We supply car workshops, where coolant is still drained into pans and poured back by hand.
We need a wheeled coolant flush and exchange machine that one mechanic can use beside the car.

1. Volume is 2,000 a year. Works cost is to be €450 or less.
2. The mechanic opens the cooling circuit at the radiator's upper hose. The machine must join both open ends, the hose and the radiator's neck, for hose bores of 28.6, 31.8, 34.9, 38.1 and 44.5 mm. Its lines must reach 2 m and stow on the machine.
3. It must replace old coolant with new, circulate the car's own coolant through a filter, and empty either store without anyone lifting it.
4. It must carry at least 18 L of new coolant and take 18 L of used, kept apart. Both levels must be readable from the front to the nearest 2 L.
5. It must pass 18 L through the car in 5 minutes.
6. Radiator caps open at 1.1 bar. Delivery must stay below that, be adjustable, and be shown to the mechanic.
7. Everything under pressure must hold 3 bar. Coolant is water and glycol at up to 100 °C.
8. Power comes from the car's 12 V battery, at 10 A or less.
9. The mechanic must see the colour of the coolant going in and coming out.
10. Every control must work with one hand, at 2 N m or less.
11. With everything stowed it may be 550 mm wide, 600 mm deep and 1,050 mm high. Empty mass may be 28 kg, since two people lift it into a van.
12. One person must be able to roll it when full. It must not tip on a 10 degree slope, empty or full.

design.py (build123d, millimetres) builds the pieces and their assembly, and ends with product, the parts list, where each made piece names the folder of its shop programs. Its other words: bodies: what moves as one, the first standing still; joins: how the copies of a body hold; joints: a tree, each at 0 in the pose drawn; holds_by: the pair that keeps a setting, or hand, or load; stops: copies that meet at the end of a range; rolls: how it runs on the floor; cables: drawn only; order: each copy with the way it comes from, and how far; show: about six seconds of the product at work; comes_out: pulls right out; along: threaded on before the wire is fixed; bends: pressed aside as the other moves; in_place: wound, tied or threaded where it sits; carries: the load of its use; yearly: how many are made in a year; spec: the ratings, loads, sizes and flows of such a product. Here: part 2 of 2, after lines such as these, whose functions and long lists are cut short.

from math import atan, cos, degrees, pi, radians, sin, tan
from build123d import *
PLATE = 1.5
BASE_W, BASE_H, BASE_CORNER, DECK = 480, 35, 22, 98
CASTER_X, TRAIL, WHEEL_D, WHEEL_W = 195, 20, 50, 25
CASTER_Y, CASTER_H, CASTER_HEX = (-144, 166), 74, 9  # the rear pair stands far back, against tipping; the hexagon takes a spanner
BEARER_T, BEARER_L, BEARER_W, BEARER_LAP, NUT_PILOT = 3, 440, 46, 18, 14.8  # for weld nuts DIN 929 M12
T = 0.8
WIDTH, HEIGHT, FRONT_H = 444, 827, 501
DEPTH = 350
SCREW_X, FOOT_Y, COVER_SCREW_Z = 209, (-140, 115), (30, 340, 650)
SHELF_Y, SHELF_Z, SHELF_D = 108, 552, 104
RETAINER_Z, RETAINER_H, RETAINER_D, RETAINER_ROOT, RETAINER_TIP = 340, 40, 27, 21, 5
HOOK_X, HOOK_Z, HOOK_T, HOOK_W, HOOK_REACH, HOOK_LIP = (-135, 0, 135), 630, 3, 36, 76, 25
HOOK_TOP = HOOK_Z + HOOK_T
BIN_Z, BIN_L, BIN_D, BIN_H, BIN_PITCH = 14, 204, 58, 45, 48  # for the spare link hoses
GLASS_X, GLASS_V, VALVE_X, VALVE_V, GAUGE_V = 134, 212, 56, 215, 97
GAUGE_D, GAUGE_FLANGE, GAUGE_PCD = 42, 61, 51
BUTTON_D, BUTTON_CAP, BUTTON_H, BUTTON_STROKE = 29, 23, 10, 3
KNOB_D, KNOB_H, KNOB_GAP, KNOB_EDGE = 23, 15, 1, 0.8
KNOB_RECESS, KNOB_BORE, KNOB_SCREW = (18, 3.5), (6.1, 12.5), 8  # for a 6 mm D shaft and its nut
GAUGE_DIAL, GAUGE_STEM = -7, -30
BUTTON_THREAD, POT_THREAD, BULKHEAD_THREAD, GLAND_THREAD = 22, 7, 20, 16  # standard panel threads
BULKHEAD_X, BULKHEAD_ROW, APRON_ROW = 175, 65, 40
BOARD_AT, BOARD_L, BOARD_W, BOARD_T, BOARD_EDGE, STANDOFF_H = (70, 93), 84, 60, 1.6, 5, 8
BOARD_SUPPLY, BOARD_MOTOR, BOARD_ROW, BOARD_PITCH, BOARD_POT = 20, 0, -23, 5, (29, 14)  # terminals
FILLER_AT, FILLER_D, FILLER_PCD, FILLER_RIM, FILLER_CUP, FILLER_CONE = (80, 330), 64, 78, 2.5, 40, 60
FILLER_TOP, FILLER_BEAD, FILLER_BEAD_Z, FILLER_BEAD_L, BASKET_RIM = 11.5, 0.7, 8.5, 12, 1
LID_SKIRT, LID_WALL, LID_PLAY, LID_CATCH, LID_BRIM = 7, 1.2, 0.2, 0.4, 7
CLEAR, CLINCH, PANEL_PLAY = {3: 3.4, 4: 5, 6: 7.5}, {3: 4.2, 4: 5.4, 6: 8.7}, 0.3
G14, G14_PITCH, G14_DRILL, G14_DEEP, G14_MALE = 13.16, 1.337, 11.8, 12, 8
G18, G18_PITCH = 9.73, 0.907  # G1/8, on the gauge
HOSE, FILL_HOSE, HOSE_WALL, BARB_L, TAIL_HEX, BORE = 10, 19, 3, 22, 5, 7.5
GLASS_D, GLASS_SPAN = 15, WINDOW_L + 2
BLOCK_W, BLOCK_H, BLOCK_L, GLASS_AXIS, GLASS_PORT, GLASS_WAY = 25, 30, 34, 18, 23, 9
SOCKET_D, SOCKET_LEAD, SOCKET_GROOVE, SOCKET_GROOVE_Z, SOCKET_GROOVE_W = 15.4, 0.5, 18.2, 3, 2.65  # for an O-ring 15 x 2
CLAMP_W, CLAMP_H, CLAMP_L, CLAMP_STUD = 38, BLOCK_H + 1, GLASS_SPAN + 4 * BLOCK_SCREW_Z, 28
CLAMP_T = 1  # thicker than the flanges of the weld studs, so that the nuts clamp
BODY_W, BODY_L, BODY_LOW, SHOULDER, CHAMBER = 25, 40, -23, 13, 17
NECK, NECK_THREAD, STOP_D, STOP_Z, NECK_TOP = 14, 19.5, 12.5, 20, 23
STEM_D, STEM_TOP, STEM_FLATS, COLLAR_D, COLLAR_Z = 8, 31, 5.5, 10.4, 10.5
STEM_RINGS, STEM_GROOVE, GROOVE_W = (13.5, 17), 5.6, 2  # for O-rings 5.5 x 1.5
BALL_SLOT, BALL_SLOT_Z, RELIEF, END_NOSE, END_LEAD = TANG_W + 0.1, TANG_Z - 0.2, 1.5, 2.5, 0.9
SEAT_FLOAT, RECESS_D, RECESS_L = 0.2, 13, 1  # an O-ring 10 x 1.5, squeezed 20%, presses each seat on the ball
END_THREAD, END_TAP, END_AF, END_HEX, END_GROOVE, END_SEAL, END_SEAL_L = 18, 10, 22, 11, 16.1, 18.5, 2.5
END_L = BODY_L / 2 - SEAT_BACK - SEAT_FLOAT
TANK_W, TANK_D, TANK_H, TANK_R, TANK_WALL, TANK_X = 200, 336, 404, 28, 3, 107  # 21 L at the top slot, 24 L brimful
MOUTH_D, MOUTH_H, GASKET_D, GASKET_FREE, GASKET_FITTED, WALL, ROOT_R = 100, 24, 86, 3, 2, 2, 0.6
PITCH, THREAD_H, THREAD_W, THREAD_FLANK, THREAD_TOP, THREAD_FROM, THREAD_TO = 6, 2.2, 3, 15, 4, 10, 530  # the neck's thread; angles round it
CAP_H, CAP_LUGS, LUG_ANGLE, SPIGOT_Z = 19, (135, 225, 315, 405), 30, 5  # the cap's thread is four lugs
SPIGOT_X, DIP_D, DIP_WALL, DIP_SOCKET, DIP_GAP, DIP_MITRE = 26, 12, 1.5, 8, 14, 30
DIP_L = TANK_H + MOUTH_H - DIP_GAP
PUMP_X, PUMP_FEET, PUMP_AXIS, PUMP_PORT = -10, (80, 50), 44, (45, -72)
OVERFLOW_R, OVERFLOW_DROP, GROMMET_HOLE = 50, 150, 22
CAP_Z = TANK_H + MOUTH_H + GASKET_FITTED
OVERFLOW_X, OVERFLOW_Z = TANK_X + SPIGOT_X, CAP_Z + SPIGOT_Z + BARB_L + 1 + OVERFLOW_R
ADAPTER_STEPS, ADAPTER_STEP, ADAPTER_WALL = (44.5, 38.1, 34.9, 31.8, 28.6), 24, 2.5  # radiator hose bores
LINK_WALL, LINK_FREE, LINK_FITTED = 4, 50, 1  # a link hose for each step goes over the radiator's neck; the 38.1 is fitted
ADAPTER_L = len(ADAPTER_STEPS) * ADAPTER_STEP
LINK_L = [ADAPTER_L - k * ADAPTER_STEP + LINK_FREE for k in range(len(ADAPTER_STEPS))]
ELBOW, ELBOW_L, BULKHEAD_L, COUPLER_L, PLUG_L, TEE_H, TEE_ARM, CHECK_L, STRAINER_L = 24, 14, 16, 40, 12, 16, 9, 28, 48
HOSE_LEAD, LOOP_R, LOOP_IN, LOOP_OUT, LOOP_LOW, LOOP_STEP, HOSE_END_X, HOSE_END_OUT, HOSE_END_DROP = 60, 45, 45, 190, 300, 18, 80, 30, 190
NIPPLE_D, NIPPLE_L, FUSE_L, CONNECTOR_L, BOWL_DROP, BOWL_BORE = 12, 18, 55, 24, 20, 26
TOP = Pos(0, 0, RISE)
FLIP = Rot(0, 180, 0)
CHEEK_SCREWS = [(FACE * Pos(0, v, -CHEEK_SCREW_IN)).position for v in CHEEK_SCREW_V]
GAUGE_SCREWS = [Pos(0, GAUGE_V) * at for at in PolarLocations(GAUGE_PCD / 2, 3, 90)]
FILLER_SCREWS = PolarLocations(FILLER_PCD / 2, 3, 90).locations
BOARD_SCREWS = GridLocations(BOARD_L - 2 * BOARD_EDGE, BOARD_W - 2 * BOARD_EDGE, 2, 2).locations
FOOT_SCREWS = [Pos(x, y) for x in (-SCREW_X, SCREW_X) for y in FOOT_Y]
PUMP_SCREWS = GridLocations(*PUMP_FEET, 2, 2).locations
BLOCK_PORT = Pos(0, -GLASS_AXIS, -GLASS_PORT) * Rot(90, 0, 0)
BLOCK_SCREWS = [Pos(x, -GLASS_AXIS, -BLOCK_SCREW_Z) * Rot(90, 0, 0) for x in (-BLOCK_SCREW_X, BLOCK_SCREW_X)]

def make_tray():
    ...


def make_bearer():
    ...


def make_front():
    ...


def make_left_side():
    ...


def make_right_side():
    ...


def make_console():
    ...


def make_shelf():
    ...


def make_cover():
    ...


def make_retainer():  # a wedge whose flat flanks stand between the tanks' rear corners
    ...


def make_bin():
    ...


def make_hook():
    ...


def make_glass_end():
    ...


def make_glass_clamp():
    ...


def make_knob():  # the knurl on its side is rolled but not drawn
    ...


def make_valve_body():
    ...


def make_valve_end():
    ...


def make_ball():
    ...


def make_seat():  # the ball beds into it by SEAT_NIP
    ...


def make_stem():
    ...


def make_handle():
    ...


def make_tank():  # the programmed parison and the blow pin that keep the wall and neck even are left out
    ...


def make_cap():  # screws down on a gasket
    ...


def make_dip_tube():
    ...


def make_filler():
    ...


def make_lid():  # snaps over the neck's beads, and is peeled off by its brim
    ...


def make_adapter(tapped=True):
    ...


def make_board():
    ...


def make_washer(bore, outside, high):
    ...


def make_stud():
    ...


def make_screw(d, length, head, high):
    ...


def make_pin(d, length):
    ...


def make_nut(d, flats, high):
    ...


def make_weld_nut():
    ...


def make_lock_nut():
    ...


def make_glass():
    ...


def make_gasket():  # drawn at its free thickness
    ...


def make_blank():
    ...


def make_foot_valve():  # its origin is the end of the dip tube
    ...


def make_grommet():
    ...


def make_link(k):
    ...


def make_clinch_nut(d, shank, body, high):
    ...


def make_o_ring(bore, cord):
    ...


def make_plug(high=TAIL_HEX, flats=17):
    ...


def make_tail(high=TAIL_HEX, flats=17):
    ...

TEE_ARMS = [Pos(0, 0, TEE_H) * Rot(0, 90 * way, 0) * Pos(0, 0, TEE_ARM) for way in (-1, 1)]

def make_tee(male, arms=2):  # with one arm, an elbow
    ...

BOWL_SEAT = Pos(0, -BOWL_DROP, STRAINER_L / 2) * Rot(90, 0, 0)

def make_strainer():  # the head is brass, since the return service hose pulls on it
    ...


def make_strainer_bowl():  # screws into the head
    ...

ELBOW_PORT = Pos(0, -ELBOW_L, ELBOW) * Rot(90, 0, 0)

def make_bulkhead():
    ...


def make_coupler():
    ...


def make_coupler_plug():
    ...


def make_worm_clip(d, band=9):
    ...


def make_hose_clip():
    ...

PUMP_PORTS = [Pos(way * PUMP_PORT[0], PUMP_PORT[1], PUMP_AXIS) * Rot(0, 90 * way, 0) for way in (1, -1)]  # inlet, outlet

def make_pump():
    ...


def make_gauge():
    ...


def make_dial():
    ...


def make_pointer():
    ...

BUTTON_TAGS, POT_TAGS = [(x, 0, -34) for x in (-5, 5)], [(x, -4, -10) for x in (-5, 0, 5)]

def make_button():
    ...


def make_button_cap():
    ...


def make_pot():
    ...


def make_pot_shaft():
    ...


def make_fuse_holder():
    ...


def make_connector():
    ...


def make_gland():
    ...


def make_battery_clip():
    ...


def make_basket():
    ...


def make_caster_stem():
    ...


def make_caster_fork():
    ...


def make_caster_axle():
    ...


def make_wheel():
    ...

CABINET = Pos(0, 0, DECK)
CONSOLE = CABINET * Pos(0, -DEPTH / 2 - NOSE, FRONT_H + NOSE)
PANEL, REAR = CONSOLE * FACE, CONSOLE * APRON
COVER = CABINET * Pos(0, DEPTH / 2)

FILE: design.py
BEHIND = Pos(0, 0, -T) * FLIP  # the far face of a sheet
CASTERS = [Pos(x, y, CASTER_H) for y in CASTER_Y for x in (-CASTER_X, CASTER_X)]
AXLES = [at * Pos(0, -TRAIL, WHEEL_D / 2 - CASTER_H) * Rot(0, 90, 0) for at in CASTERS]
TANKS = [CABINET * Rot(0, 0, turn) * Pos(TANK_X, 0) for turn in (180, 0)]  # used, new

CAPS = [at * Pos(0, 0, CAP_Z) for at in TANKS]
BIN = COVER * Pos(0, T + BIN_D / 2, BIN_Z)
PUMP = CABINET * Pos(PUMP_X, SHELF_Y, SHELF_Z)
GLASSES = [PANEL * Pos(x, GLASS_V, -T) for x in (-GLASS_X, GLASS_X)]
BLOCKS = [at * Rot(0, 0, turn) * Pos(0, GLASS_SPAN / 2, GLASS_AXIS - CLAMP_H) * Rot(90, 0, 0) for at in GLASSES for turn in (180, 0)]  # lower, upper
VALVES = [PANEL * Pos(x, VALVE_V, -T - SHOULDER) for x in (-VALVE_X, VALVE_X)]
ENDS = [at * Rot(-90 * way, 0, 0) * Pos(0, 0, BODY_L / 2) for at in VALVES for way in (-1, 1)]  # lower, upper
GAUGE, BUTTON, KNOB = (PANEL * Pos(x, GAUGE_V) for x in (0, -GLASS_X, GLASS_X))
BULKHEADS = [REAR * Pos(way * BULKHEAD_X, BULKHEAD_ROW) * Rot(0, 0, -90 * way) for way in (1, -1)]  # return, delivery; the elbows face inward
GLAND = REAR * Pos(0, APRON_ROW)
BOARD = REAR * Pos(*BOARD_AT, -STANDOFF_H) * FLIP
FILLER = CONSOLE * TOP * Pos(FILLER_AT)
STRAINER = BULKHEADS[0] * ELBOW_PORT * Rot(0, 0, 90)  # outside, where its bowl is seen and unscrewed
RETURN, DELIVERY = (at * Pos(0, 0, -BULKHEAD_L) * FLIP for at in BULKHEADS)
CONNECTOR = CABINET * Pos(-140, SHELF_Y + 30, SHELF_Z)  # the pump's lead is plugged together here, just inside the cover
RETURN_TEE = VALVES[0] * Pos(0, 0, BODY_LOW) * FLIP * Rot(0, 0, 90)
INLET = PUMP * PUMP_PORTS[0] * Rot(0, 0, 30)  # leans toward valve 2
GAUGE_TEE = GAUGE * Pos(0, 0, GAUGE_STEM) * FLIP
TAILS = [*(at * BLOCK_PORT for at in BLOCKS), *(ENDS[k] * Pos(0, 0, END_HEX) for k in (0, 2, 3)), VALVES[1] * Pos(0, 0, BODY_LOW) * FLIP,
         DELIVERY, BULKHEADS[1] * ELBOW_PORT]
STUDS = [at * Pos(x, 0) * FLIP for at in GLASSES for x in (-CLAMP_STUD, CLAMP_STUD)]
SHEET_SCREWS = [  # six for the console, then six for the cover
    *(CONSOLE * Pos(way * WIDTH / 2, at.Y, at.Z) * Rot(0, 90 * way, 0) for way in (-1, 1) for at in CHEEK_SCREWS),
    *(REAR * Pos(x, APRON_ROW, T) for x in (SCREW_X, -SCREW_X)),
    *(COVER * Pos(x, T, z) * Rot(-90, 0, 0) for x in (-SCREW_X, SCREW_X) for z in COVER_SCREW_Z)]


def tail_port(n):
    return f"Hose tail-{n}", TAILS[n - 1] * Pos(0, 0, TAIL_HEX)


def cap_port(n, x):
    return f"Tank cap-{n}", Pos((CAPS[n - 1] * Pos(x, 0, SPIGOT_Z)).position)


# Inner hoses: bore, the two barbs, and the points that draw the bow between them at a radius of 50 or more
HOSES = {
    "Strainer hose": (HOSE, ("Check valve-2", RETURN * Pos(0, 0, CHECK_L)), tail_port(1), [(-155, 20, 775), (-145, 15, 740)]),
    "Used glass hose": (HOSE, tail_port(2), ("Return tee-1", RETURN_TEE * TEE_ARMS[0]), [(-150, 140, 675), (-95, -85, 605)]),
    "Flush hose": (HOSE, ("Return tee-1", RETURN_TEE * TEE_ARMS[1]), tail_port(7), [(-40, -10, 875), (-15, 10, 925)]),
    "Used tank hose": (HOSE, tail_port(5), cap_port(1, -SPIGOT_X), [(-125, -135, 650), (-65, -75, 640)]),
    "New tank hose": (HOSE, cap_port(2, -SPIGOT_X), tail_port(6), [(90, -75, 690), (115, -115, 665)]),
    "Suction hose": (HOSE, tail_port(8), ("Inlet elbow-1", INLET * TEE_ARMS[0]), []),
    "Pressure hose": (HOSE, ("Check valve-1", PUMP * PUMP_PORTS[1] * Pos(0, 0, CHECK_L)), ("Gauge tee-1", GAUGE_TEE * TEE_ARMS[1]), [(-200, -10, 635), (-170, -130, 680), (-90, -50, 680)]),
    "Gauge hose": (HOSE, ("Gauge tee-1", GAUGE_TEE * TEE_ARMS[0]), tail_port(3), [(130, -195, 700), (90, -225, 470), (180, 60, 565)]),
    "New glass hose": (HOSE, tail_port(4), tail_port(9), [(185, 75, 865), (130, 60, 830)]),
    "Fill hose": (FILL_HOSE, ("Filler neck-1", FILLER * Pos(0, 0, -FILLER_CONE - 2) * FLIP), cap_port(2, 0), [(90, 80, 755), (95, 40, 640)]),
}


def swept_hose(path, bore):
    with BuildPart() as hose:
        with BuildSketch(Plane(path @ 0, z_dir=path % 0)):
            Circle(bore / 2 + HOSE_WALL)
            Circle(bore / 2, mode=Mode.SUBTRACT)
        sweep(path=path)
    return hose.part


def make_hose(name):
    bore, (_, a), (_, b), bow = HOSES[name]
    lead = HOSE_LEAD if bow else HOSE_LEAD - 10
    first, last = ([(at * Pos(0, 0, z)).position for z in (0.5, BARB_L + 1, BARB_L + lead)] for at in (a, b))
    with BuildLine() as path:
        Line(*first[:2])
        Bezier(*first[1:], *bow, *last[:0:-1])
        Line(last[1], last[0])
    return swept_hose(path.wire(), bore)


def make_overflow_hose():  # vents the tank, and leads any excess out of the cabinet
    high, out = BARB_L + 1 + OVERFLOW_R, DEPTH / 2 + 8 + OVERFLOW_R
    with BuildLine() as path:
        FilletPolyline((0, 0, 0.5), (0, 0, high), (0, out, high), (0, out, high - OVERFLOW_DROP), radius=OVERFLOW_R)
    return swept_hose(path.wire(), HOSE)


SERVICE_PORTS = [("Strainer-1", STRAINER * Pos(0, 0, STRAINER_L)), tail_port(10)]


def service_path(way):
    """The hose hangs in two loops on its hook."""
    x, y, z = (SERVICE_PORTS[way > 0][1] * Pos(0, 0, 0.5)).position
    inner, outer, end, low, step = LOOP_IN * way, LOOP_OUT * way, HOSE_END_X * way, LOOP_LOW, LOOP_STEP
    high = DECK + HOOK_TOP + HOSE / 2 + HOSE_WALL + 0.7  # its bends rest on the hook's edges
    return [(x, y, z), (inner, y, z), (inner, y, low), (outer, y, low), (outer, y + step, high), (inner, y + step, high),
            (inner, y + step, low), (outer, y + step, low), (outer, y + 2 * step, high), (end, y + 2 * step, high),
            *((end, y + 2 * step + HOSE_END_OUT, high - HOSE_END_DROP + up) for up in (2 * BARB_L, 0))]


def make_service_hose(way):
    with BuildLine() as path:
        FilletPolyline(service_path(way), radius=LOOP_R)
    return swept_hose(path.wire(), HOSE)


COUPLERS = [Pos(service_path(way)[-1]) * Pos(0, 0, -0.5) * FLIP for way in (-1, 1)]
ADAPTERS = [at * Pos(0, 0, COUPLER_L + PLUG_L) for at in COUPLERS]
LINK = ADAPTERS[1] * Pos(0, 0, LINK_FITTED * ADAPTER_STEP)
SPARE_LINKS = {k: BIN * Pos((n - 1.5) * BIN_PITCH, 0, T) for n, k in enumerate((2, 0, 4, 3))}
LINK_CLAMPS = [LINK * Pos(0, 0, z) for z in (3, LINK_L[LINK_FITTED] - 40, LINK_L[LINK_FITTED] - 20)]  # for the adapter, the car's hose and the radiator's neck
# Hose ends, as (hose, fitting, place): ear clips where they stay on, worm clips where a tank is taken out
HOSE_ENDS = [*((f"{name}-1", *end) for name, (bore, *ends, _) in HOSES.items() for end in ends if bore == HOSE),
             *((f"{name} service hose-1", *end) for k, name in enumerate(("Return", "Delivery")) for end in (SERVICE_PORTS[k], (f"Coupler-{k + 1}", COUPLERS[k] * FLIP))),
             *((f"Overflow hose-{n}", *cap_port(n, SPIGOT_X)) for n in (1, 2))]
BARBS, TANK_BARBS = ([end for end in HOSE_ENDS if end[1].startswith("Tank cap") == on_tank] for on_tank in (False, True))
FILL_BARBS = [*(("Fill hose-1", *end) for end in HOSES["Fill hose"][1:3]), ("Blanking cap-1", *cap_port(1, 0))]
BATTERY_CLIPS = [COVER * Pos(x, T + HOOK_REACH - HOOK_T / 2, HOOK_Z + 12) for x in (-7, 7)]  # parked on the middle hook
FUSE = COVER * Pos(7, HOOK_REACH + 34, HOOK_Z + 50)  # in the red core, close to its clip

if __name__ == "__main__":
    def copies(piece, places, shift=Location()):
        return [at * shift * piece for at in places]

    assembly = Compound(children=[
        CABINET * make_tray(),  # Base tray-1
        *copies(make_bearer(), [Pos(0, y, CASTER_H) for y in CASTER_Y]),  # Bearer
        *copies(make_weld_nut(), CASTERS, Pos(0, 0, BEARER_T)),  # Weld nut
        *copies(make_caster_stem(), CASTERS),  # Caster stem
        *copies(make_caster_fork(), CASTERS),  # Caster fork
        *copies(make_caster_axle(), [at * FLIP if at.position.X > 0 else at for at in AXLES]),  # Caster axle
        *copies(make_wheel(), AXLES),  # Caster wheel
        CABINET * Pos(0, -DEPTH / 2) * make_front(),  # Front-1
        CABINET * Pos(-WIDTH / 2, 0) * make_left_side(),  # Left side-1
        CABINET * Pos(WIDTH / 2, 0) * make_right_side(),  # Right side-1
        CABINET * Pos(0, SHELF_Y, SHELF_Z) * make_shelf(),  # Shelf-1
        CONSOLE * make_console(),  # Console-1
        COVER * make_cover(),  # Rear cover-1
        COVER * Pos(0, 0, RETAINER_Z) * make_retainer(),  # Tank retainer-1
        BIN * make_bin(),  # Hose bin-1
        *copies(make_grommet(), [COVER * Pos(x, 0, OVERFLOW_Z) for x in (-OVERFLOW_X, OVERFLOW_X)], Rot(-90, 0, 0)),  # Grommet
        *copies(make_hook(), [COVER * Pos(x, T, HOOK_Z) for x in HOOK_X]),  # Hook
        *copies(make_screw(6, 8, 10.5, 3.3), FOOT_SCREWS, Pos(0, 0, DECK + T)),  # Foot screw
        *copies(make_clinch_nut(6, CLINCH[6], 11, 4), FOOT_SCREWS, Pos(0, 0, DECK - PLATE) * FLIP),  # Base nut
        *copies(make_screw(4, 6, 7.6, 2.2), SHEET_SCREWS),  # Panel screw

        *copies(make_clinch_nut(4, CLINCH[4], 7.9, 2), [*(at * Pos(0, 0, -T) for at in SHEET_SCREWS), *(PUMP * at for at in PUMP_SCREWS)], BEHIND),  # Clinch nut
        *copies(make_tank(), TANKS),  # Tank
        *copies(make_cap(), CAPS),  # Tank cap
        *copies(make_gasket(), CAPS),  # Cap gasket
        cap_port(1, 0)[1] * make_blank(),  # Blanking cap-1
        *copies(make_dip_tube(), CAPS, Pos(-SPIGOT_X, 0)),  # Dip tube
        CAPS[1] * Pos(-SPIGOT_X, 0, -DIP_L) * make_foot_valve(),  # Foot valve-1

        PUMP * make_pump(),  # Pump-1
        *copies(make_washer(4.3, 9, 0.8), [PUMP * at for at in PUMP_SCREWS], Pos(0, 0, 10)),  # Pump washer
        *copies(make_screw(4, 16, 8, 3.1), [PUMP * at for at in PUMP_SCREWS], Pos(0, 0, 10.8)),  # Pump screw
        INLET * make_tee(male=True, arms=1),  # Inlet elbow-1
        *copies(make_tail(CHECK_L, 19), [PUMP * PUMP_PORTS[1], RETURN]),  # Check valve
        CONNECTOR * make_connector(),  # Pump plug-1
        CONNECTOR * Rot(0, 0, 180) * make_connector(),  # Pump socket-1
        *copies(make_glass(), BLOCKS[::2]),  # Sight glass
        *copies(make_glass_end(), BLOCKS),  # Glass end
        *copies(make_o_ring(GLASS_D, 2), BLOCKS, Pos(0, 0, -SOCKET_GROOVE_Z - SOCKET_GROOVE_W / 2)),  # Glass ring
        *copies(make_screw(4, 6, 7.6, 2.2), [block * at for block in BLOCKS for at in BLOCK_SCREWS], Pos(0, 0, CLAMP_T)),  # Glass screw
        *copies(make_glass_clamp(), GLASSES),  # Glass clamp
        *copies(make_stud(), STUDS),  # Weld stud
        *copies(make_nut(4, 7, 4.5) + make_washer(4, 10, 1), STUDS, Pos(0, 0, CLAMP_T)),  # Clamp nut
        *copies(make_valve_body(), VALVES),  # Valve body
        *copies(make_ball(), VALVES),  # Ball
        *copies(make_stem(), VALVES),  # Stem
        *copies(make_o_ring(5.5, 1.5), [at * Pos(0, 0, z) for at in VALVES for z in STEM_RINGS]),  # Stem ring
        *copies(make_seat(), ENDS, Pos(0, 0, -END_L - SEAT_FLOAT) * FLIP),  # Seat
        *copies(make_o_ring(10, 1.5), ENDS, Pos(0, 0, (RECESS_L - SEAT_FLOAT) / 2 - END_L)),  # Seat ring
        *copies(make_valve_end(), ENDS),  # Valve end
        *copies(make_o_ring(16, 1.5), ENDS, Pos(0, 0, -END_SEAL_L / 2)),  # End ring
        *copies(make_nut(NECK, 21, 5) + make_washer(NECK, 26, 1), VALVES, Pos(0, 0, SHOULDER + T)),  # Valve nut
        *copies(make_handle(), VALVES),  # Handle
        *copies(make_screw(3, 8, 5.6, 2.4), VALVES, Pos(0, 0, STEM_TOP + WALL)),  # Handle screw
        *copies(make_tail(), TAILS),  # Hose tail
        ENDS[1] * Pos(0, 0, END_HEX) * make_plug(),  # Plug-1
        RETURN_TEE * make_tee(male=True),  # Return tee-1
        GAUGE_TEE * make_tee(male=False),  # Gauge tee-1
        GAUGE * make_gauge(),  # Gauge-1
        GAUGE * Pos(0, 0, GAUGE_DIAL) * make_dial(),  # Gauge dial-1
        GAUGE * Pos(0, 0, 2) * make_pin(GAUGE_D - 0.6, 1.5),  # Gauge window-1
        GAUGE * Pos(0, 0, GAUGE_DIAL) * Rot(0, 0, 225) * make_pointer(),  # Gauge pointer-1
        *copies(make_screw(3, 8, 5.6, 2.4), [*(PANEL * at * Pos(0, 0, 1.5) for at in GAUGE_SCREWS), *(FILLER * at * Pos(0, 0, FILLER_RIM) for at in FILLER_SCREWS)]),  # Flange screw
        *copies(make_lock_nut(), [*(PANEL * at for at in GAUGE_SCREWS), *(FILLER * at for at in FILLER_SCREWS)], BEHIND),  # Flange nut
        BUTTON * make_button(),  # Run switch-1
        BUTTON * make_button_cap(),  # Run button-1
        BUTTON * BEHIND * make_nut(BUTTON_THREAD, 26, 4),  # Switch nut-1
        KNOB * Pos(0, 0, -T) * make_pot(),  # Potentiometer-1
        KNOB * Pos(0, 0, -T) * make_pot_shaft(),  # Potentiometer shaft-1
        KNOB * make_nut(POT_THREAD, 10, 2),  # Potentiometer nut-1
        KNOB * Pos(0, 0, KNOB_GAP) * make_knob(),  # Knob-1
        KNOB * Pos(0, 9.5, KNOB_GAP + KNOB_SCREW) * Rot(-90, 0, 0) * make_pin(4, -8),  # Set screw-1
        BOARD * make_board(),  # Speed board-1
        *copies(make_washer(3, CLINCH[3], STANDOFF_H), [BOARD * at for at in BOARD_SCREWS], Pos(0, 0, -STANDOFF_H)),  # Standoff
        *copies(make_screw(3, 6, 5.6, 2.4), [BOARD * at for at in BOARD_SCREWS], Pos(0, 0, BOARD_T)),  # Board screw
        FUSE * make_fuse_holder(),  # Fuse holder-1
        GLAND * make_gland(),  # Cable gland-1
        GLAND * BEHIND * make_nut(GLAND_THREAD, 24, 8),  # Gland nut-1
        *copies(make_battery_clip(), BATTERY_CLIPS[1:]),  # Red clip
        *copies(make_battery_clip(), BATTERY_CLIPS[:1]),  # Black clip
        *copies(make_bulkhead(), BULKHEADS),  # Bulkhead
        *copies(make_nut(BULKHEAD_THREAD, 30, 10), BULKHEADS, BEHIND),  # Bulkhead nut
        STRAINER * make_strainer(),  # Strainer-1
        STRAINER * BOWL_SEAT * make_strainer_bowl(),  # Strainer bowl-1
        FILLER * make_filler(),  # Filler neck-1
        FILLER * Pos(0, 0, FILLER_TOP) * make_basket(),  # Filler basket-1
        FILLER * Pos(0, 0, FILLER_TOP + BASKET_RIM) * make_lid(),  # Filler lid-1
        Location() * make_hose("Strainer hose"),  # Strainer hose-1
        Location() * make_hose("Used glass hose"),  # Used glass hose-1
        Location() * make_hose("Flush hose"),  # Flush hose-1
        Location() * make_hose("Used tank hose"),  # Used tank hose-1
        Location() * make_hose("New tank hose"),  # New tank hose-1
        Location() * make_hose("Suction hose"),  # Suction hose-1
        Location() * make_hose("Pressure hose"),  # Pressure hose-1
        Location() * make_hose("Gauge hose"),  # Gauge hose-1
        Location() * make_hose("New glass hose"),  # New glass hose-1
        Location() * make_hose("Fill hose"),  # Fill hose-1
        Location() * make_service_hose(-1),  # Return service hose-1
        Location() * make_service_hose(1),  # Delivery service hose-1
        *copies(make_overflow_hose(), [cap_port(n, SPIGOT_X)[1] for n in (1, 2)]),  # Overflow hose
        *copies(make_hose_clip(), [at for _, _, at in BARBS], Pos(0, 0, 7)),  # Hose clip
        *copies(make_worm_clip(HOSE + 2 * HOSE_WALL - 0.6), [at for _, _, at in TANK_BARBS], Pos(0, 0, 5)),  # Tank hose clip
        *copies(make_worm_clip(FILL_HOSE + 2 * HOSE_WALL - 0.6), [at for _, _, at in FILL_BARBS], Pos(0, 0, 5)),  # Fill hose clip
        *copies(make_coupler(), COUPLERS),  # Coupler
        *copies(make_coupler_plug(), ADAPTERS, FLIP),  # Coupler plug
        *copies(make_adapter(), ADAPTERS),  # Adapter
        *copies(make_worm_clip(ADAPTER_STEPS[LINK_FITTED] + 2 * LINK_WALL - 0.6, 12), LINK_CLAMPS),  # Link clamp
        SPARE_LINKS[0] * make_link(0),  # Link hose 44-1
        LINK * make_link(LINK_FITTED),  # Link hose 38-1
        SPARE_LINKS[2] * make_link(2),  # Link hose 35-1
        SPARE_LINKS[3] * make_link(3),  # Link hose 32-1
        SPARE_LINKS[4] * make_link(4),  # Link hose 29-1
    ])


# ---- The product

def named(piece, *numbers):
    return [f"{piece}-{n}" for n in numbers]


def upto(piece, last, first=1):
    return named(piece, *range(first, last + 1))


def point(at, x=0, y=0, z=0):
    return [round(v, 2) for v in (at * Pos(x, y, z)).position]


def heading(at, z=1):
    return [round(z * v, 4) for v in Plane(at).z_dir]


def made(name, material, finish, **more):
    return {name: {"folder": name.lower().replace(" ", "_"), "material": material, "finish": finish, **more}}


def bought(what, finish, material, *threads, **more):
    return {"bought": what, "finish": finish, "material": material, "threads": list(threads), **more}


def thread(male, d, pitch, start, end, at=Location()):
    return {"male": male, "d": d, "pitch": pitch, "from": point(at, z=start), "to": point(at, z=end)}


def hinge(name, on, at, **more):
    return {"name": name, "type": "hinge", "on": on, "moves": name, "at": point(at), "axis": heading(at), **more}


def wire(d, colour, *points):
    ways = [(Vector(b) - Vector(a)).normalized() for a, b in zip([points[0], *points], [*points[1:], points[-1]])]
    return {"d": d, "finish": f"{colour} plastic", "through": [["frame", list(p), [round(v, 2) for v in w]] for p, w in zip(points, ways)]}


def tag(at, place, out=0):
    return point(at, place[0], place[1], place[2] - 6 - out)


def board_wire(x, pole):
    return [point(BOARD, x + pole * BOARD_PITCH, BOARD_ROW - out, BOARD_T + 4 + out / 2) for out in (20, 0)]


def connector_wire(end, pole):
    return [point(CONNECTOR, end * (CONNECTOR_L + out), 7 * pole, 5 + out / 2) for out in (20, 0)]


def battery_lead(side):
    """One core, from below the fuse, over the middle hook and in through the gland."""
    loop = [(0, 108, 500), (6, 85, 220), (22, 52, 220), (28, 45, 560), (21, 42, HOOK_TOP + 3), (-21, 42, HOOK_TOP + 3),
            (-28, 36, 560), (-22, 28, 260), (-6, 50, 260), (-28, 52, HOOK_Z), (-24, 46, HOOK_Z + 60)]
    return [*(point(COVER, x + 1.5 * side, y + 1.5 * side, z) for x, y, z in loop), *(point(GLAND, -1.5 * side, 0, z) for z in (40, 25, -8, -22))]


def clip_lead(k):
    return [point(BATTERY_CLIPS[k], 0, 13, 73), point(BATTERY_CLIPS[k], 0, 26, 86), point(BATTERY_CLIPS[k], 0, 34, 60)]


def put(names, come=None, travel=60):
    names = [names] if isinstance(names, str) else names
    return {"put": names, "from": come, "travel": travel} if come else {"put": names}


def valve_steps(n):
    at, ends = VALVES[n - 1], (2 * n - 1, 2 * n)
    return [{"group": f"valve {n}", "steps": [
        put(f"Valve body-{n}"),
        {"group": f"stem {n}", "steps": [put(f"Stem-{n}"), *(put(f"Stem ring-{k}", heading(at), 25) for k in ends)]},
        put(f"@stem {n}", heading(at, -1)), put(f"Ball-{n}", heading(ENDS[1]), 40),
        *(step for k in ends for step in (
            put(f"Seat-{k}", heading(ENDS[k - 1]), 30),
            {"group": f"end {k}", "steps": [put(f"Valve end-{k}"), put([f"End ring-{k}", f"Seat ring-{k}"], heading(ENDS[k - 1], -1), 15)]},
            put(f"@end {k}", heading(ENDS[k - 1]), 30))),
        put(f"Hose tail-{4 + n}", heading(ENDS[0]), 20), put(("Plug-1", "Hose tail-7")[n - 1], heading(ENDS[1]), 20),
        put(("Return tee-1", "Hose tail-8")[n - 1], heading(at, -1), 20)]},
        put(f"@valve {n}", heading(at, -1), 40), put(f"Valve nut-{n}", heading(at), 30), put(f"Handle-{n}", heading(at), 30), put(f"Handle screw-{n}", heading(at), 20)]


def glass_steps(n):
    return [{"group": f"glass {n}", "steps": [
        put(f"Sight glass-{n}"),
        *(step for k in (2 * n - 1, 2 * n) for step in (
            {"group": f"glass end {k}", "steps": [put(f"Glass end-{k}"), put(f"Glass ring-{k}", heading(BLOCKS[k - 1]), 15), put(f"Hose tail-{k}", UNDER, 20)]},
            put(f"@glass end {k}", heading(BLOCKS[k - 1], -1), 20))),
        put(f"Glass clamp-{n}", UNDER, 70), put(upto("Glass screw", 4 * n, 4 * n - 3), UNDER, 20)]},
        put(f"@glass {n}", UNDER, 30), put(named("Clamp nut", 2 * n - 1, 2 * n), UNDER, 20)]


def tank_steps(n):
    """The cap is screwed on outside; the tank goes in through the middle of the opening and is pushed aside."""
    return [{"group": f"tank {n}", "steps": [
        put(f"Tank-{n}"), {"group": f"cap {n}", "steps": [put(f"Tank cap-{n}"), put([f"Dip tube-{n}", f"Cap gasket-{n}"], BELOW, 30),
                                             *([put("Foot valve-1", BELOW, 30)] if n == 2 else [])]},
        {"put": [f"@cap {n}"], "path": [[0, 0, 3 * PITCH], [0, 0, DIP_L]], "lead": PITCH, "at": point(CAPS[n - 1])}]},
        {"put": [f"@tank {n}"], "path": [[(11, -11)[n - 1], 0, 0], [0, 400, 0]]}]


def hose_steps(hoses, how="threaded"):  # each hose is bent by hand and pushed on its barbs with its clips already on it
    return [*({"put": [hose], "in_place": how} for hose in hoses),
            {"put": [clip for clip, hose, *_ in ALL_BARBS[:len(BARBS)] if hose in hoses], "in_place": "threaded"}]


ABOVE, BELOW, LEFT, RIGHT, AHEAD, ASTERN = [0, 0, 1], [0, 0, -1], [-1, 0, 0], [1, 0, 0], [0, -1, 0], [0, 1, 0]
OVER, UNDER = heading(PANEL), heading(PANEL, -1)
RED, BLACK, STEEL = "#d80c06 paint", "#0e0e10 paint", "steel DC01"
CASTER, GAUGE_UNIT = "swivel caster 50 mm, 50 kg, stem M12x15", "panel pressure gauge 40 mm, 0 to 4 bar, G1/8 rear"
SWITCH, POT = "latching push button 22 mm, 12 V 15 A", "potentiometer 16 mm, 100k linear, 6 mm D shaft"
COUPLER, CONNECTOR_UNIT = "self-sealing quick coupler, 10 mm tail, with G1/4 plug", "two-pole latching connector, 15 A"
STRAINER_UNIT = "strainer with brass head and clear bowl, 50 mesh, 100 C, G1/4 x 10 mm tail"
LINKS = [f"Link hose {d:.0f}" for d in ADAPTER_STEPS]
PORT = thread(True, G14, G14_PITCH, 0, -G14_MALE)
CASTER_PARTS = ("Caster stem", "Caster fork", "Caster axle", "Caster wheel")
GAUGE_PARTS = ["Gauge-1", "Gauge dial-1", "Gauge window-1", "Gauge pointer-1"]
ALL_BARBS = [(f"{clip}-{k + 1}", *end) for clip, ends in (("Hose clip", BARBS), ("Tank hose clip", TANK_BARBS), ("Fill hose clip", FILL_BARBS)) for k, end in enumerate(ends)]
BENCH_HOSES = ("Strainer hose", "Used glass hose", "Flush hose", "Gauge hose", "New glass hose")  # both ends are on the console
DIP_FEET = [point(at, -SPIGOT_X, 0, 10 - DIP_L) for at in CAPS]
MOUTHS = [point(at, z=3 * ADAPTER_STEP) for at in ADAPTERS]
MOTOR_LEADS = [[point(PUMP, x, -114 - out, PUMP_AXIS + 8 + out) for out in (15, 0)] for x in (-6, 6)]

product = {
    "name": "Coolant flush and exchange machine",
    "yearly": 2000,
    "pieces": {
        **made("Base tray", STEEL, "#1e1e20 paint"), **made("Bearer", "mild steel S235", "#1e1e20 paint"),
        **made("Front", STEEL, RED), **made("Left side", STEEL, RED), **made("Right side", STEEL, RED), **made("Shelf", STEEL, RED),
        **made("Console", STEEL, BLACK), **made("Rear cover", STEEL, RED), **made("Tank retainer", STEEL, RED), **made("Hook", "mild steel S235", RED),
        **made("Hose bin", STEEL, RED), **made("Glass end", "brass C360", "brass"), **made("Glass clamp", STEEL, "white paint"),
        **made("Valve body", "brass C360", "brass", threads=[
            thread(False, END_THREAD, 1, BODY_L / 2 - END_SEAL_L, BODY_L / 2 - END_TAP, Rot(90 * k, 0, 0)) for k in (-1, 1)]),
        **made("Valve end", "brass C360", "brass", threads=[thread(True, END_THREAD, 1, -END_SEAL_L, END_NOSE - END_L)]),
        **made("Ball", "brass C360", "chrome"), **made("Stem", "brass C360", "brass"), **made("Seat", "PTFE", "white plastic"),
        **made("Handle", "zinc", "#ee2418 paint"), **made("Knob", "aluminium 6061-T6", "aluminium"),
        **made("Tank", "PP", "#e6e8e4 plastic"), **made("Tank cap", "PP", "black plastic"), **made("Dip tube", "PP", "white plastic"),
        **made("Filler neck", "PP", "black plastic"), **made("Filler lid", "PP", "black plastic", flexible=True), **made("Adapter", "PA6-GF30", "black plastic"),
        **made("Speed board", "FR4", "green plastic"),
        # caster stems and the pump, handle and set screws take thread lock; pipe threads without an O-ring take sealant, which also sets their angle
        "Caster stem": bought(CASTER, "zinc steel", "steel", thread(True, 12, 1.75, 0, 15)),
        "Caster fork": bought(CASTER, "black paint", "steel"), "Caster axle": bought(CASTER, "zinc steel", "steel"),

        "Caster wheel": bought(CASTER, "#1c1c1c plastic", "PA6"),
        "Weld nut": bought("weld nut DIN 929 M12", "steel", "mild steel S235", thread(False, 12, 1.75, -1.4, 10)),
        "Weld stud": bought("weld stud ISO 13918 PT M4x10", "steel", "mild steel S235", thread(True, 4, 0.7, 1, 10)),
        "Foot screw": {"bought": "ISO7380 M6x8"}, "Base nut": {"bought": "CLINCH M6"},
        "Panel screw": {"bought": "ISO7380 M4x6"}, "Clinch nut": {"bought": "CLINCH M4"},
        "Pump screw": {"bought": "ISO7045 M4x16"}, "Pump washer": {"bought": "ISO7089 M4"},
        "Clamp nut": bought("serrated flange nut DIN 6923 M4", "zinc steel", "steel", thread(False, 4, 0.7, 0, 4.5)),
        "Sight glass": bought("borosilicate glass tube 15 x 2.5, 126 long, ends fire-polished", "clear", "glass"),
        "Glass ring": {"bought": "ORING 15x2", "material": "rubber EPDM"}, "Glass screw": {"bought": "ISO7380 M4x6"},
        "Cap gasket": bought("EPDM sponge cap gasket 86 x 99 x 3", "black rubber", "foam"),
        "Blanking cap": bought("EPDM blanking cap for a 19 mm spigot", "black rubber", "rubber EPDM"),
        "Grommet": bought("open grommet 16 mm, for a 22 mm hole", "black rubber", "rubber EPDM"),
        "Handle screw": {"bought": "ISO7045 M3x8", "material": "stainless steel 304", "finish": "stainless steel"},
        "Flange screw": {"bought": "ISO7045 M3x8"}, "Flange nut": {"bought": "ISO10511 M3"},
        "Standoff": {"bought": "STANDOFF M3x8"}, "Board screw": {"bought": "ISO7045 M3x6"}, "Set screw": {"bought": "ISO4026 M4x8"},
        "Cable gland": {"bought": "GLAND M16", "finish": "black plastic"}, "Gland nut": {"bought": "ISO4035 M16x1.5"},
        "Bulkhead nut": {"bought": "ISO4035 M20x1.5"},
        "Stem ring": {"bought": "ORING 5.5x1.5", "material": "rubber EPDM"}, "End ring": {"bought": "ORING 16x1.5", "material": "rubber EPDM"},

        "Seat ring": {"bought": "ORING 10x1.5", "material": "rubber EPDM"},
        "Valve nut": bought("flanged panel nut M14x1, nickel-plated", "chrome", "brass", thread(False, NECK, 1, 0, 5)),
        "Hose tail": bought("hose tail G1/4 x 10 with captive EPDM O-ring", "brass", "brass", PORT),
        "Plug": bought("blanking plug G1/4 with captive EPDM O-ring", "brass", "brass", PORT),
        "Check valve": bought("spring check valve G1/4 x 10 mm tail", "brass", "brass", PORT),
        "Foot valve": bought("PP foot valve with EPDM disc, for a 12 mm tube", "black plastic", "PP"),
        "Return tee": bought("branch tee G1/4 male x 10 mm tails", "brass", "brass", PORT),
        "Inlet elbow": bought("elbow G1/4 male x 10 mm tail", "brass", "brass", PORT),
        "Gauge tee": bought("branch tee G1/8 female x 10 mm tails", "brass", "brass", thread(False, G18, G18_PITCH, 0, 10)),
        "Strainer": bought(STRAINER_UNIT, "brass", "brass", PORT), "Strainer bowl": bought(STRAINER_UNIT, "clear", "PA6"),
        "Bulkhead": bought("bulkhead elbow, G1/4 female at both ends", "brass", "brass", thread(True, 20, 1.5, 0, -BULKHEAD_L),
                           thread(False, G14, G14_PITCH, -BULKHEAD_L, G14_DEEP - BULKHEAD_L), thread(False, G14, G14_PITCH, 0, -G14_DEEP, ELBOW_PORT)),
        "Coupler": bought(COUPLER, "brass", "brass"), "Coupler plug": bought(COUPLER, "brass", "brass", PORT),
        "Filler basket": bought("filler strainer basket 60 mm, nylon mesh", "white plastic", "PA6"),
        # the pump stops 0.2 bar under a usual 1.1 bar radiator cap; should its switch fail, its bypass opens
        "Pump": bought("diaphragm pump 12 V 60 W, 7 L/min, EPDM valves for 100 C, with adjustable pressure switch set to 0.9 bar, "
                       "bypass relief valve 1.0 bar and sleeved rubber feet", "black plastic", "PA6-GF30",
                       *(thread(False, G14, G14_PITCH, 0, -G14_DEEP, at) for at in PUMP_PORTS), grams=1500),
        "Gauge": bought(GAUGE_UNIT, "chrome", "stainless steel 304", thread(True, G18, G18_PITCH, GAUGE_STEM, GAUGE_STEM - 8), grams=70),
        "Gauge dial": bought(GAUGE_UNIT, "white paint", "aluminium"), "Gauge window": bought(GAUGE_UNIT, "clear", "PC"),
        "Gauge pointer": bought(GAUGE_UNIT, "black paint", "aluminium"),
        "Run switch": bought(SWITCH, "chrome", "zinc", thread(True, 22, 1.5, 0, -14), grams=35), "Run button": bought(SWITCH, "#08864e plastic", "PC"),
        "Switch nut": bought("panel nut M22x1.5", "chrome", "brass", thread(False, 22, 1.5, 0, 4)),
        "Potentiometer": bought(POT, "zinc steel", "steel", thread(True, 7, 0.75, 0, 5), grams=8), "Potentiometer shaft": bought(POT, "aluminium", "aluminium"),
        "Potentiometer nut": bought("panel nut M7x0.75", "zinc steel", "steel", thread(False, 7, 0.75, 0, 2)),
        "Fuse holder": bought("in-line fuse holder with 10 A fuse 6.3 x 32", "black plastic", "PA6", grams=10),
        "Red clip": bought("insulated battery clip 30 A, red", "red plastic", "steel", grams=30),
        "Black clip": bought("insulated battery clip 30 A, black", "black plastic", "steel", grams=30),
        "Hose clip": bought("ear clip 14.5 to 17 mm, stainless", "stainless steel", "stainless steel 304"),
        "Tank hose clip": bought("worm-drive clip DIN 3017, 12 to 22 mm, stainless", "stainless steel", "stainless steel 304"),
        "Fill hose clip": bought("worm-drive clip DIN 3017, 20 to 32 mm, stainless", "stainless steel", "stainless steel 304"),
        "Link clamp": bought("worm-drive clamp SAE 28, 33 to 57 mm, stainless", "stainless steel", "stainless steel 304"),
        **{name: bought(f"radiator hose EPDM, bore {d}", "black rubber", "rubber EPDM") for name, d in zip(LINKS, ADAPTER_STEPS)},
        "Overflow hose": bought("coolant hose EPDM 10 x 16, 10 bar", "black rubber", "rubber EPDM"),
        **{name: bought(CONNECTOR_UNIT, "white plastic", "PA6") for name in ("Pump plug", "Pump socket")},
        **{name: bought(f"coolant hose EPDM {bore} x {bore + 2 * HOSE_WALL}, 10 bar", "black rubber", "rubber EPDM") for name, (bore, *_) in HOSES.items()},
        **{f"{name} service hose": bought("coolant hose EPDM 10 x 16, 10 bar, 2.5 m", "black rubber", "rubber EPDM") for name in ("Return", "Delivery")},
    },
    "bodies": {
        "frame": ["Base tray-1"],
        **{f"valve {n}": [f"{part}-{n}" for part in ("Handle", "Handle screw", "Stem", "Ball")] + named("Stem ring", 2 * n - 1, 2 * n) for n in (1, 2)},
        "button": ["Run button-1"], "knob": ["Knob-1", "Set screw-1", "Potentiometer shaft-1"], "pointer": ["Gauge pointer-1"], "lid": ["Filler lid-1"],
        "adapter 1": ["Coupler plug-1", "Adapter-1"], "adapter 2": ["Coupler plug-2", "Adapter-2", f"{LINKS[LINK_FITTED]}-1", *upto("Link clamp", 3)],
        **{f"swivel {n}": [f"Caster fork-{n}", f"Caster axle-{n}"] for n in range(1, 5)},
        **{f"wheel {n}": [f"Caster wheel-{n}"] for n in range(1, 5)},
    },
    "joins": [
        # sheets are spot welded (a bearer's plain leg is tacked at its ends), nuts projection welded, studs capacitor-discharge welded, dip tubes and the foot valve spin welded
        *([bearer, "Base tray-1", "weld"] for bearer in upto("Bearer", 2)),
        *([f"Weld nut-{n}", f"Bearer-{(n + 1) // 2}", "weld"] for n in range(1, 5)),
        *([sheet, side, "weld"] for sheet in ("Front-1", "Shelf-1") for side in ("Left side-1", "Right side-1")),
        *([part, "Rear cover-1", "weld"] for part in ("Tank retainer-1", "Hose bin-1", *upto("Hook", 3))),
        *([stud, "Console-1", "weld"] for stud in upto("Weld stud", 4)),
        *([nut, "Base tray-1", "press"] for nut in upto("Base nut", 4)),
        *([nut, sheet, "press"] for nut, sheet in zip(upto("Clinch nut", 16), ["Console-1"] * 6 + ["Left side-1"] * 3 + ["Right side-1"] * 3 + ["Shelf-1"] * 4)),
        *([post, "Console-1", "press"] for post in upto("Standoff", 4)),
        *(join for n in (1, 2) for join in ([f"Tank-{n}", "Base tray-1", "rests"], [f"Dip tube-{n}", f"Tank cap-{n}", "weld"])),
        ["Foot valve-1", "Dip tube-2", "weld"],
        *([f"{LINKS[k]}-1", "Hose bin-1", "rests"] for k in SPARE_LINKS),
        [f"{LINKS[LINK_FITTED]}-1", "Adapter-2", "press"], *([clamp, f"{LINKS[LINK_FITTED]}-1", "clamp"] for clamp in upto("Link clamp", 3)),
        ["Filler basket-1", "Filler neck-1", "rests"], ["Red clip-1", "Hook-2", "clamp"], ["Black clip-1", "Hook-2", "clamp"],
        # a hose stretches over its barb and a clip squeezes it; it is drawn in its free shape, so both overlap it
        *(join for clip, hose, fitting, _ in ALL_BARBS for join in ([hose, fitting, "press"], [clip, hose, "crimp" if clip.startswith("Hose clip") else "clamp"])),
    ],
    "joints": [
        *(hinge(f"valve {n}", "frame", VALVES[n - 1], range=[0, 90], holds_by=[f"Seat-{2 * n}", f"Ball-{n}"]) for n in (1, 2)),
        {"name": "button", "type": "slide", "on": "frame", "moves": "button", "at": point(BUTTON), "axis": UNDER, "range": [0, BUTTON_STROKE],
         "holds_by": ["Run switch-1", "Run button-1"]},
        hinge("knob", "frame", KNOB * FLIP, range=[-150, 150], holds_by=["Potentiometer-1", "Potentiometer shaft-1"]),
        hinge("pointer", "frame", GAUGE * FLIP, range=[0, 270], holds_by="load"),
        {"name": "lid", "type": "slide", "on": "frame", "moves": "lid", "at": point(FILLER), "axis": ABOVE, "range": [0, 40],
         "comes_out": True, "holds_by": ["Filler neck-1", "Filler lid-1"]},
        # the coupler's sleeve is pulled back to free its plug, and has no joint here
        *({"name": f"adapter {n}", "type": "slide", "on": "frame", "moves": f"adapter {n}", "at": point(COUPLERS[n - 1], z=COUPLER_L), "axis": BELOW,
           "range": [0, 25], "comes_out": True, "holds_by": [f"Coupler-{n}", f"Coupler plug-{n}"]} for n in (1, 2)),
        *(hinge(f"swivel {n}", "frame", CASTERS[n - 1]) for n in range(1, 5)),
        *(hinge(f"wheel {n}", f"swivel {n}", AXLES[n - 1]) for n in range(1, 5)),
    ],
    "stops": [{"joint": f"valve {n}", "at": angle, "between": [f"Handle-{n}", f"Valve body-{n}"]} for n in (1, 2) for angle in (0, 90)],
    "bends": [["Filler lid-1", "Filler neck-1"]],
    "rolls": {"along": ASTERN, "wheels": [[f"wheel {n}", f"Caster wheel-{n}"] for n in range(1, 5)]},
    "cables": [
        # the battery lead is a round cable of 2 x 1.5 mm2, whose 7.6 mm sheath the gland grips; only the cores are drawn
        wire(3, "red", *clip_lead(1), point(FUSE)),
        wire(3, "red", point(FUSE, z=-FUSE_L), point(FUSE, z=-FUSE_L - 20), *battery_lead(1), (0, 70, 900), (-170, 0, 885), (-196, -60, 790), (-180, -80, 720),
             tag(BUTTON, BUTTON_TAGS[0], 15), tag(BUTTON, BUTTON_TAGS[0])),
        wire(3, "black", *clip_lead(0), *battery_lead(-1), *board_wire(BOARD_SUPPLY, +0.5)),
        wire(3, "red", tag(BUTTON, BUTTON_TAGS[1]), tag(BUTTON, BUTTON_TAGS[1], 22), (-180, -72, 716), (-196, -52, 786), (-170, 8, 880), (-60, 100, 850), *board_wire(BOARD_SUPPLY, -0.5)),
        *(cable for colour, pole, lead in zip(("black", "red"), (-0.5, 0.5), MOTOR_LEADS) for cable in (
            wire(3, colour, *board_wire(BOARD_MOTOR, pole)[::-1], (-120 + 8 * pole, 140, 770), *connector_wire(-1, pole)),
            wire(3, colour, *connector_wire(1, pole)[::-1], (-85, 100 + 8 * pole, 720), (-50 + 8 * pole, 10, 760), *lead))),
        *(wire(1.5, "blue", tag(KNOB * Pos(0, 0, -T), place), tag(KNOB * Pos(0, 0, -T), place, 12), (205, -100 + 2 * k, 760), (200, -10 + 2 * k, 870), (130, 20 + 2 * k, 890), (0, 45 + 2 * k, 895),
               *(point(BOARD, BOARD_POT[0], BOARD_POT[1] + 2.5 * (1 - k), z) for z in (30, BOARD_T + 3))) for k, place in enumerate(POT_TAGS)),
    ],
    "order": [
        put("Base tray-1"), put(upto("Base nut", 4), BELOW, 20),
        *(step for n in (1, 2) for step in (
            {"group": f"bearer {n}", "steps": [put(f"Bearer-{n}"), put(named("Weld nut", 2 * n - 1, 2 * n), ABOVE, 30)]}, put(f"@bearer {n}", BELOW))),
        *(put([f"{part}-{n}" for part in CASTER_PARTS], BELOW, 40) for n in range(1, 5)),
        {"group": "cabinet", "steps": [
            put("Left side-1"), put(upto("Clinch nut", 9, 7), AHEAD, 15), put("Front-1", RIGHT),
            {"group": "shelf", "steps": [put("Shelf-1"), put(upto("Clinch nut", 16, 13), BELOW, 15)]}, put("@shelf", RIGHT),
            {"group": "right side", "steps": [put("Right side-1"), put(upto("Clinch nut", 12, 10), AHEAD, 15)]}, put("@right side", RIGHT)]},
        put("@cabinet", ABOVE),
        *({"put": named("Foot screw", *pair), "path": [[0, 0, 30], [x, 0, 0], [0, 400, 0]]} for pair, x in (((1, 2), 40), ((3, 4), -40))),
        {"group": "pump", "steps": [put("Pump-1"), put("Inlet elbow-1", RIGHT, 20), put("Check valve-1", LEFT, 20)]},
        put("@pump", ABOVE, 300), put(upto("Pump washer", 4), ABOVE, 30), put(upto("Pump screw", 4), ABOVE, 30),
        {"group": "console", "steps": [
            put("Console-1"), put(upto("Weld stud", 4), UNDER, 20),
            put(named("Clinch nut", 1, 2), RIGHT, 15), put(named("Clinch nut", 3, 4), LEFT, 15), put(named("Clinch nut", 5, 6), AHEAD, 15),
            put(upto("Standoff", 4), ASTERN, 20), put("Speed board-1", AHEAD, 30), put(upto("Board screw", 4), AHEAD, 15),
            *valve_steps(1), *valve_steps(2), *glass_steps(1), *glass_steps(2),
            put(GAUGE_PARTS, OVER), put(upto("Flange screw", 3), OVER, 20), put(upto("Flange nut", 3), UNDER, 15), put("Gauge tee-1", UNDER, 20),
            put(["Run switch-1", "Run button-1"], OVER), put("Switch nut-1", UNDER, 50),
            put(["Potentiometer-1", "Potentiometer shaft-1"], UNDER, 30), put("Potentiometer nut-1", OVER, 20),
            put("Knob-1", OVER, 20), put("Set screw-1", heading(ENDS[1]), 15),
            {"group": "return elbow", "steps": [put("Bulkhead-1"), put(["Strainer-1", "Strainer bowl-1"], RIGHT, 20)]}, put("@return elbow", ASTERN),
            {"group": "delivery elbow", "steps": [put("Bulkhead-2"), put("Hose tail-10", LEFT, 20)]}, put("@delivery elbow", ASTERN),
            put("Cable gland-1", ASTERN), put(["Gland nut-1", *upto("Bulkhead nut", 2)], AHEAD, 45), put(["Hose tail-9", "Check valve-2"], AHEAD, 20),
            put("Filler neck-1", ABOVE, 100), put(upto("Flange screw", 6, 4), ABOVE, 20), put(upto("Flange nut", 6, 4), BELOW, 15), put("Fill hose clip-1", BELOW, 30),
            *hose_steps([f"{name}-1" for name in BENCH_HOSES])]},
        put("@console", ABOVE, 350), put(named("Panel screw", 1, 2), LEFT, 20), put(named("Panel screw", 3, 4), RIGHT, 20), put(named("Panel screw", 5, 6), ASTERN, 20),
        *tank_steps(1), *tank_steps(2), put(["Pump plug-1", "Pump socket-1"], ASTERN),
        put("Blanking cap-1", ABOVE, 30), put([*upto("Tank hose clip", 4), *named("Fill hose clip", 2, 3)], ABOVE, 30),
        # these hoses hang from the console already, and only their pump and tank ends are clipped here
        *hose_steps([f"{name}-1" for name in HOSES if name not in BENCH_HOSES]),
        {"group": "cover", "steps": [put("Rear cover-1"), put("Tank retainer-1", AHEAD), put(["Hose bin-1", *upto("Hook", 3)], ASTERN), put(upto("Grommet", 2), ASTERN, 20)]},
        put("@cover", ASTERN, 100), put(upto("Panel screw", 12, 7), ASTERN, 20),
        # the overflow hoses are clipped on with the others, and fed through their grommets as the cover goes on
        {"put": upto("Overflow hose", 2), "in_place": "threaded"}, put([f"{LINKS[k]}-1" for k in SPARE_LINKS], ABOVE),
        *hose_steps(("Return service hose-1", "Delivery service hose-1"), "wound"),
        *(put([f"Coupler-{n}", f"Coupler plug-{n}"], BELOW, 40) for n in (1, 2)), put(upto("Adapter", 2), BELOW, 30),
        put(f"{LINKS[LINK_FITTED]}-1", BELOW, ADAPTER_L), *(put(clamp, BELOW, LINK_L[LINK_FITTED]) for clamp in upto("Link clamp", 3)),
        put(["Red clip-1", "Black clip-1"], ABOVE, 30), put("Fuse holder-1", ASTERN, 30), put("Filler basket-1", ABOVE), put("Filler lid-1", ABOVE),
    ],
    "show": [
        {"move": {"roll": -120}, "seconds": 1}, {"move": {"valve 1": 90}, "seconds": 0.8}, {"move": {"valve 2": 90}, "seconds": 0.8},
        {"move": {"button": BUTTON_STROKE, "pointer": 25}, "seconds": 0.6}, {"move": {"knob": 120, "pointer": 60}, "seconds": 1.6},
        {"move": {"button": 0, "pointer": 0}, "seconds": 0.6}, {"move": {"valve 1": 0, "valve 2": 0, "knob": 0}, "seconds": 0.8},
    ],
    "carries": [*({"on": [tank], "newtons": 265} for tank in upto("Tank", 2)), *({"on": [hook], "newtons": 10} for hook in named("Hook", 1, 3))],
    "spec": {
        "size": [BASE_W, None, DECK + HEIGHT + FILLER_TOP + BASKET_RIM + LID_WALL], "grams": 27000, "volts": 12, "watts": 60,
        "loads": [*({"joint": f"valve {n}", "newton_metres": 2} for n in (1, 2)), *({"in": copy, "bar": 3} for copy in ("Valve body-2", "Sight glass-2", "Glass end-3"))],
        "flows": [  # exchange (delivery, return), then flush
            {"of": "coolant", "bar": 2, "bore": 7, "in": DIP_FEET[1], "out": MOUTHS[1], "open": {"valve 2": 90}, "shut": {"valve 2": 0}},
            {"of": "coolant", "bar": 2, "bore": 7, "in": MOUTHS[0], "out": DIP_FEET[0], "open": {"valve 1": 90, "valve 2": 90}, "shut": {"valve 1": 0, "valve 2": 90}},
            {"of": "coolant", "bar": 2, "bore": 7, "in": MOUTHS[0], "out": MOUTHS[1], "open": {"valve 2": 0}, "shut": {"valve 2": 90}},
        ],
    },
}
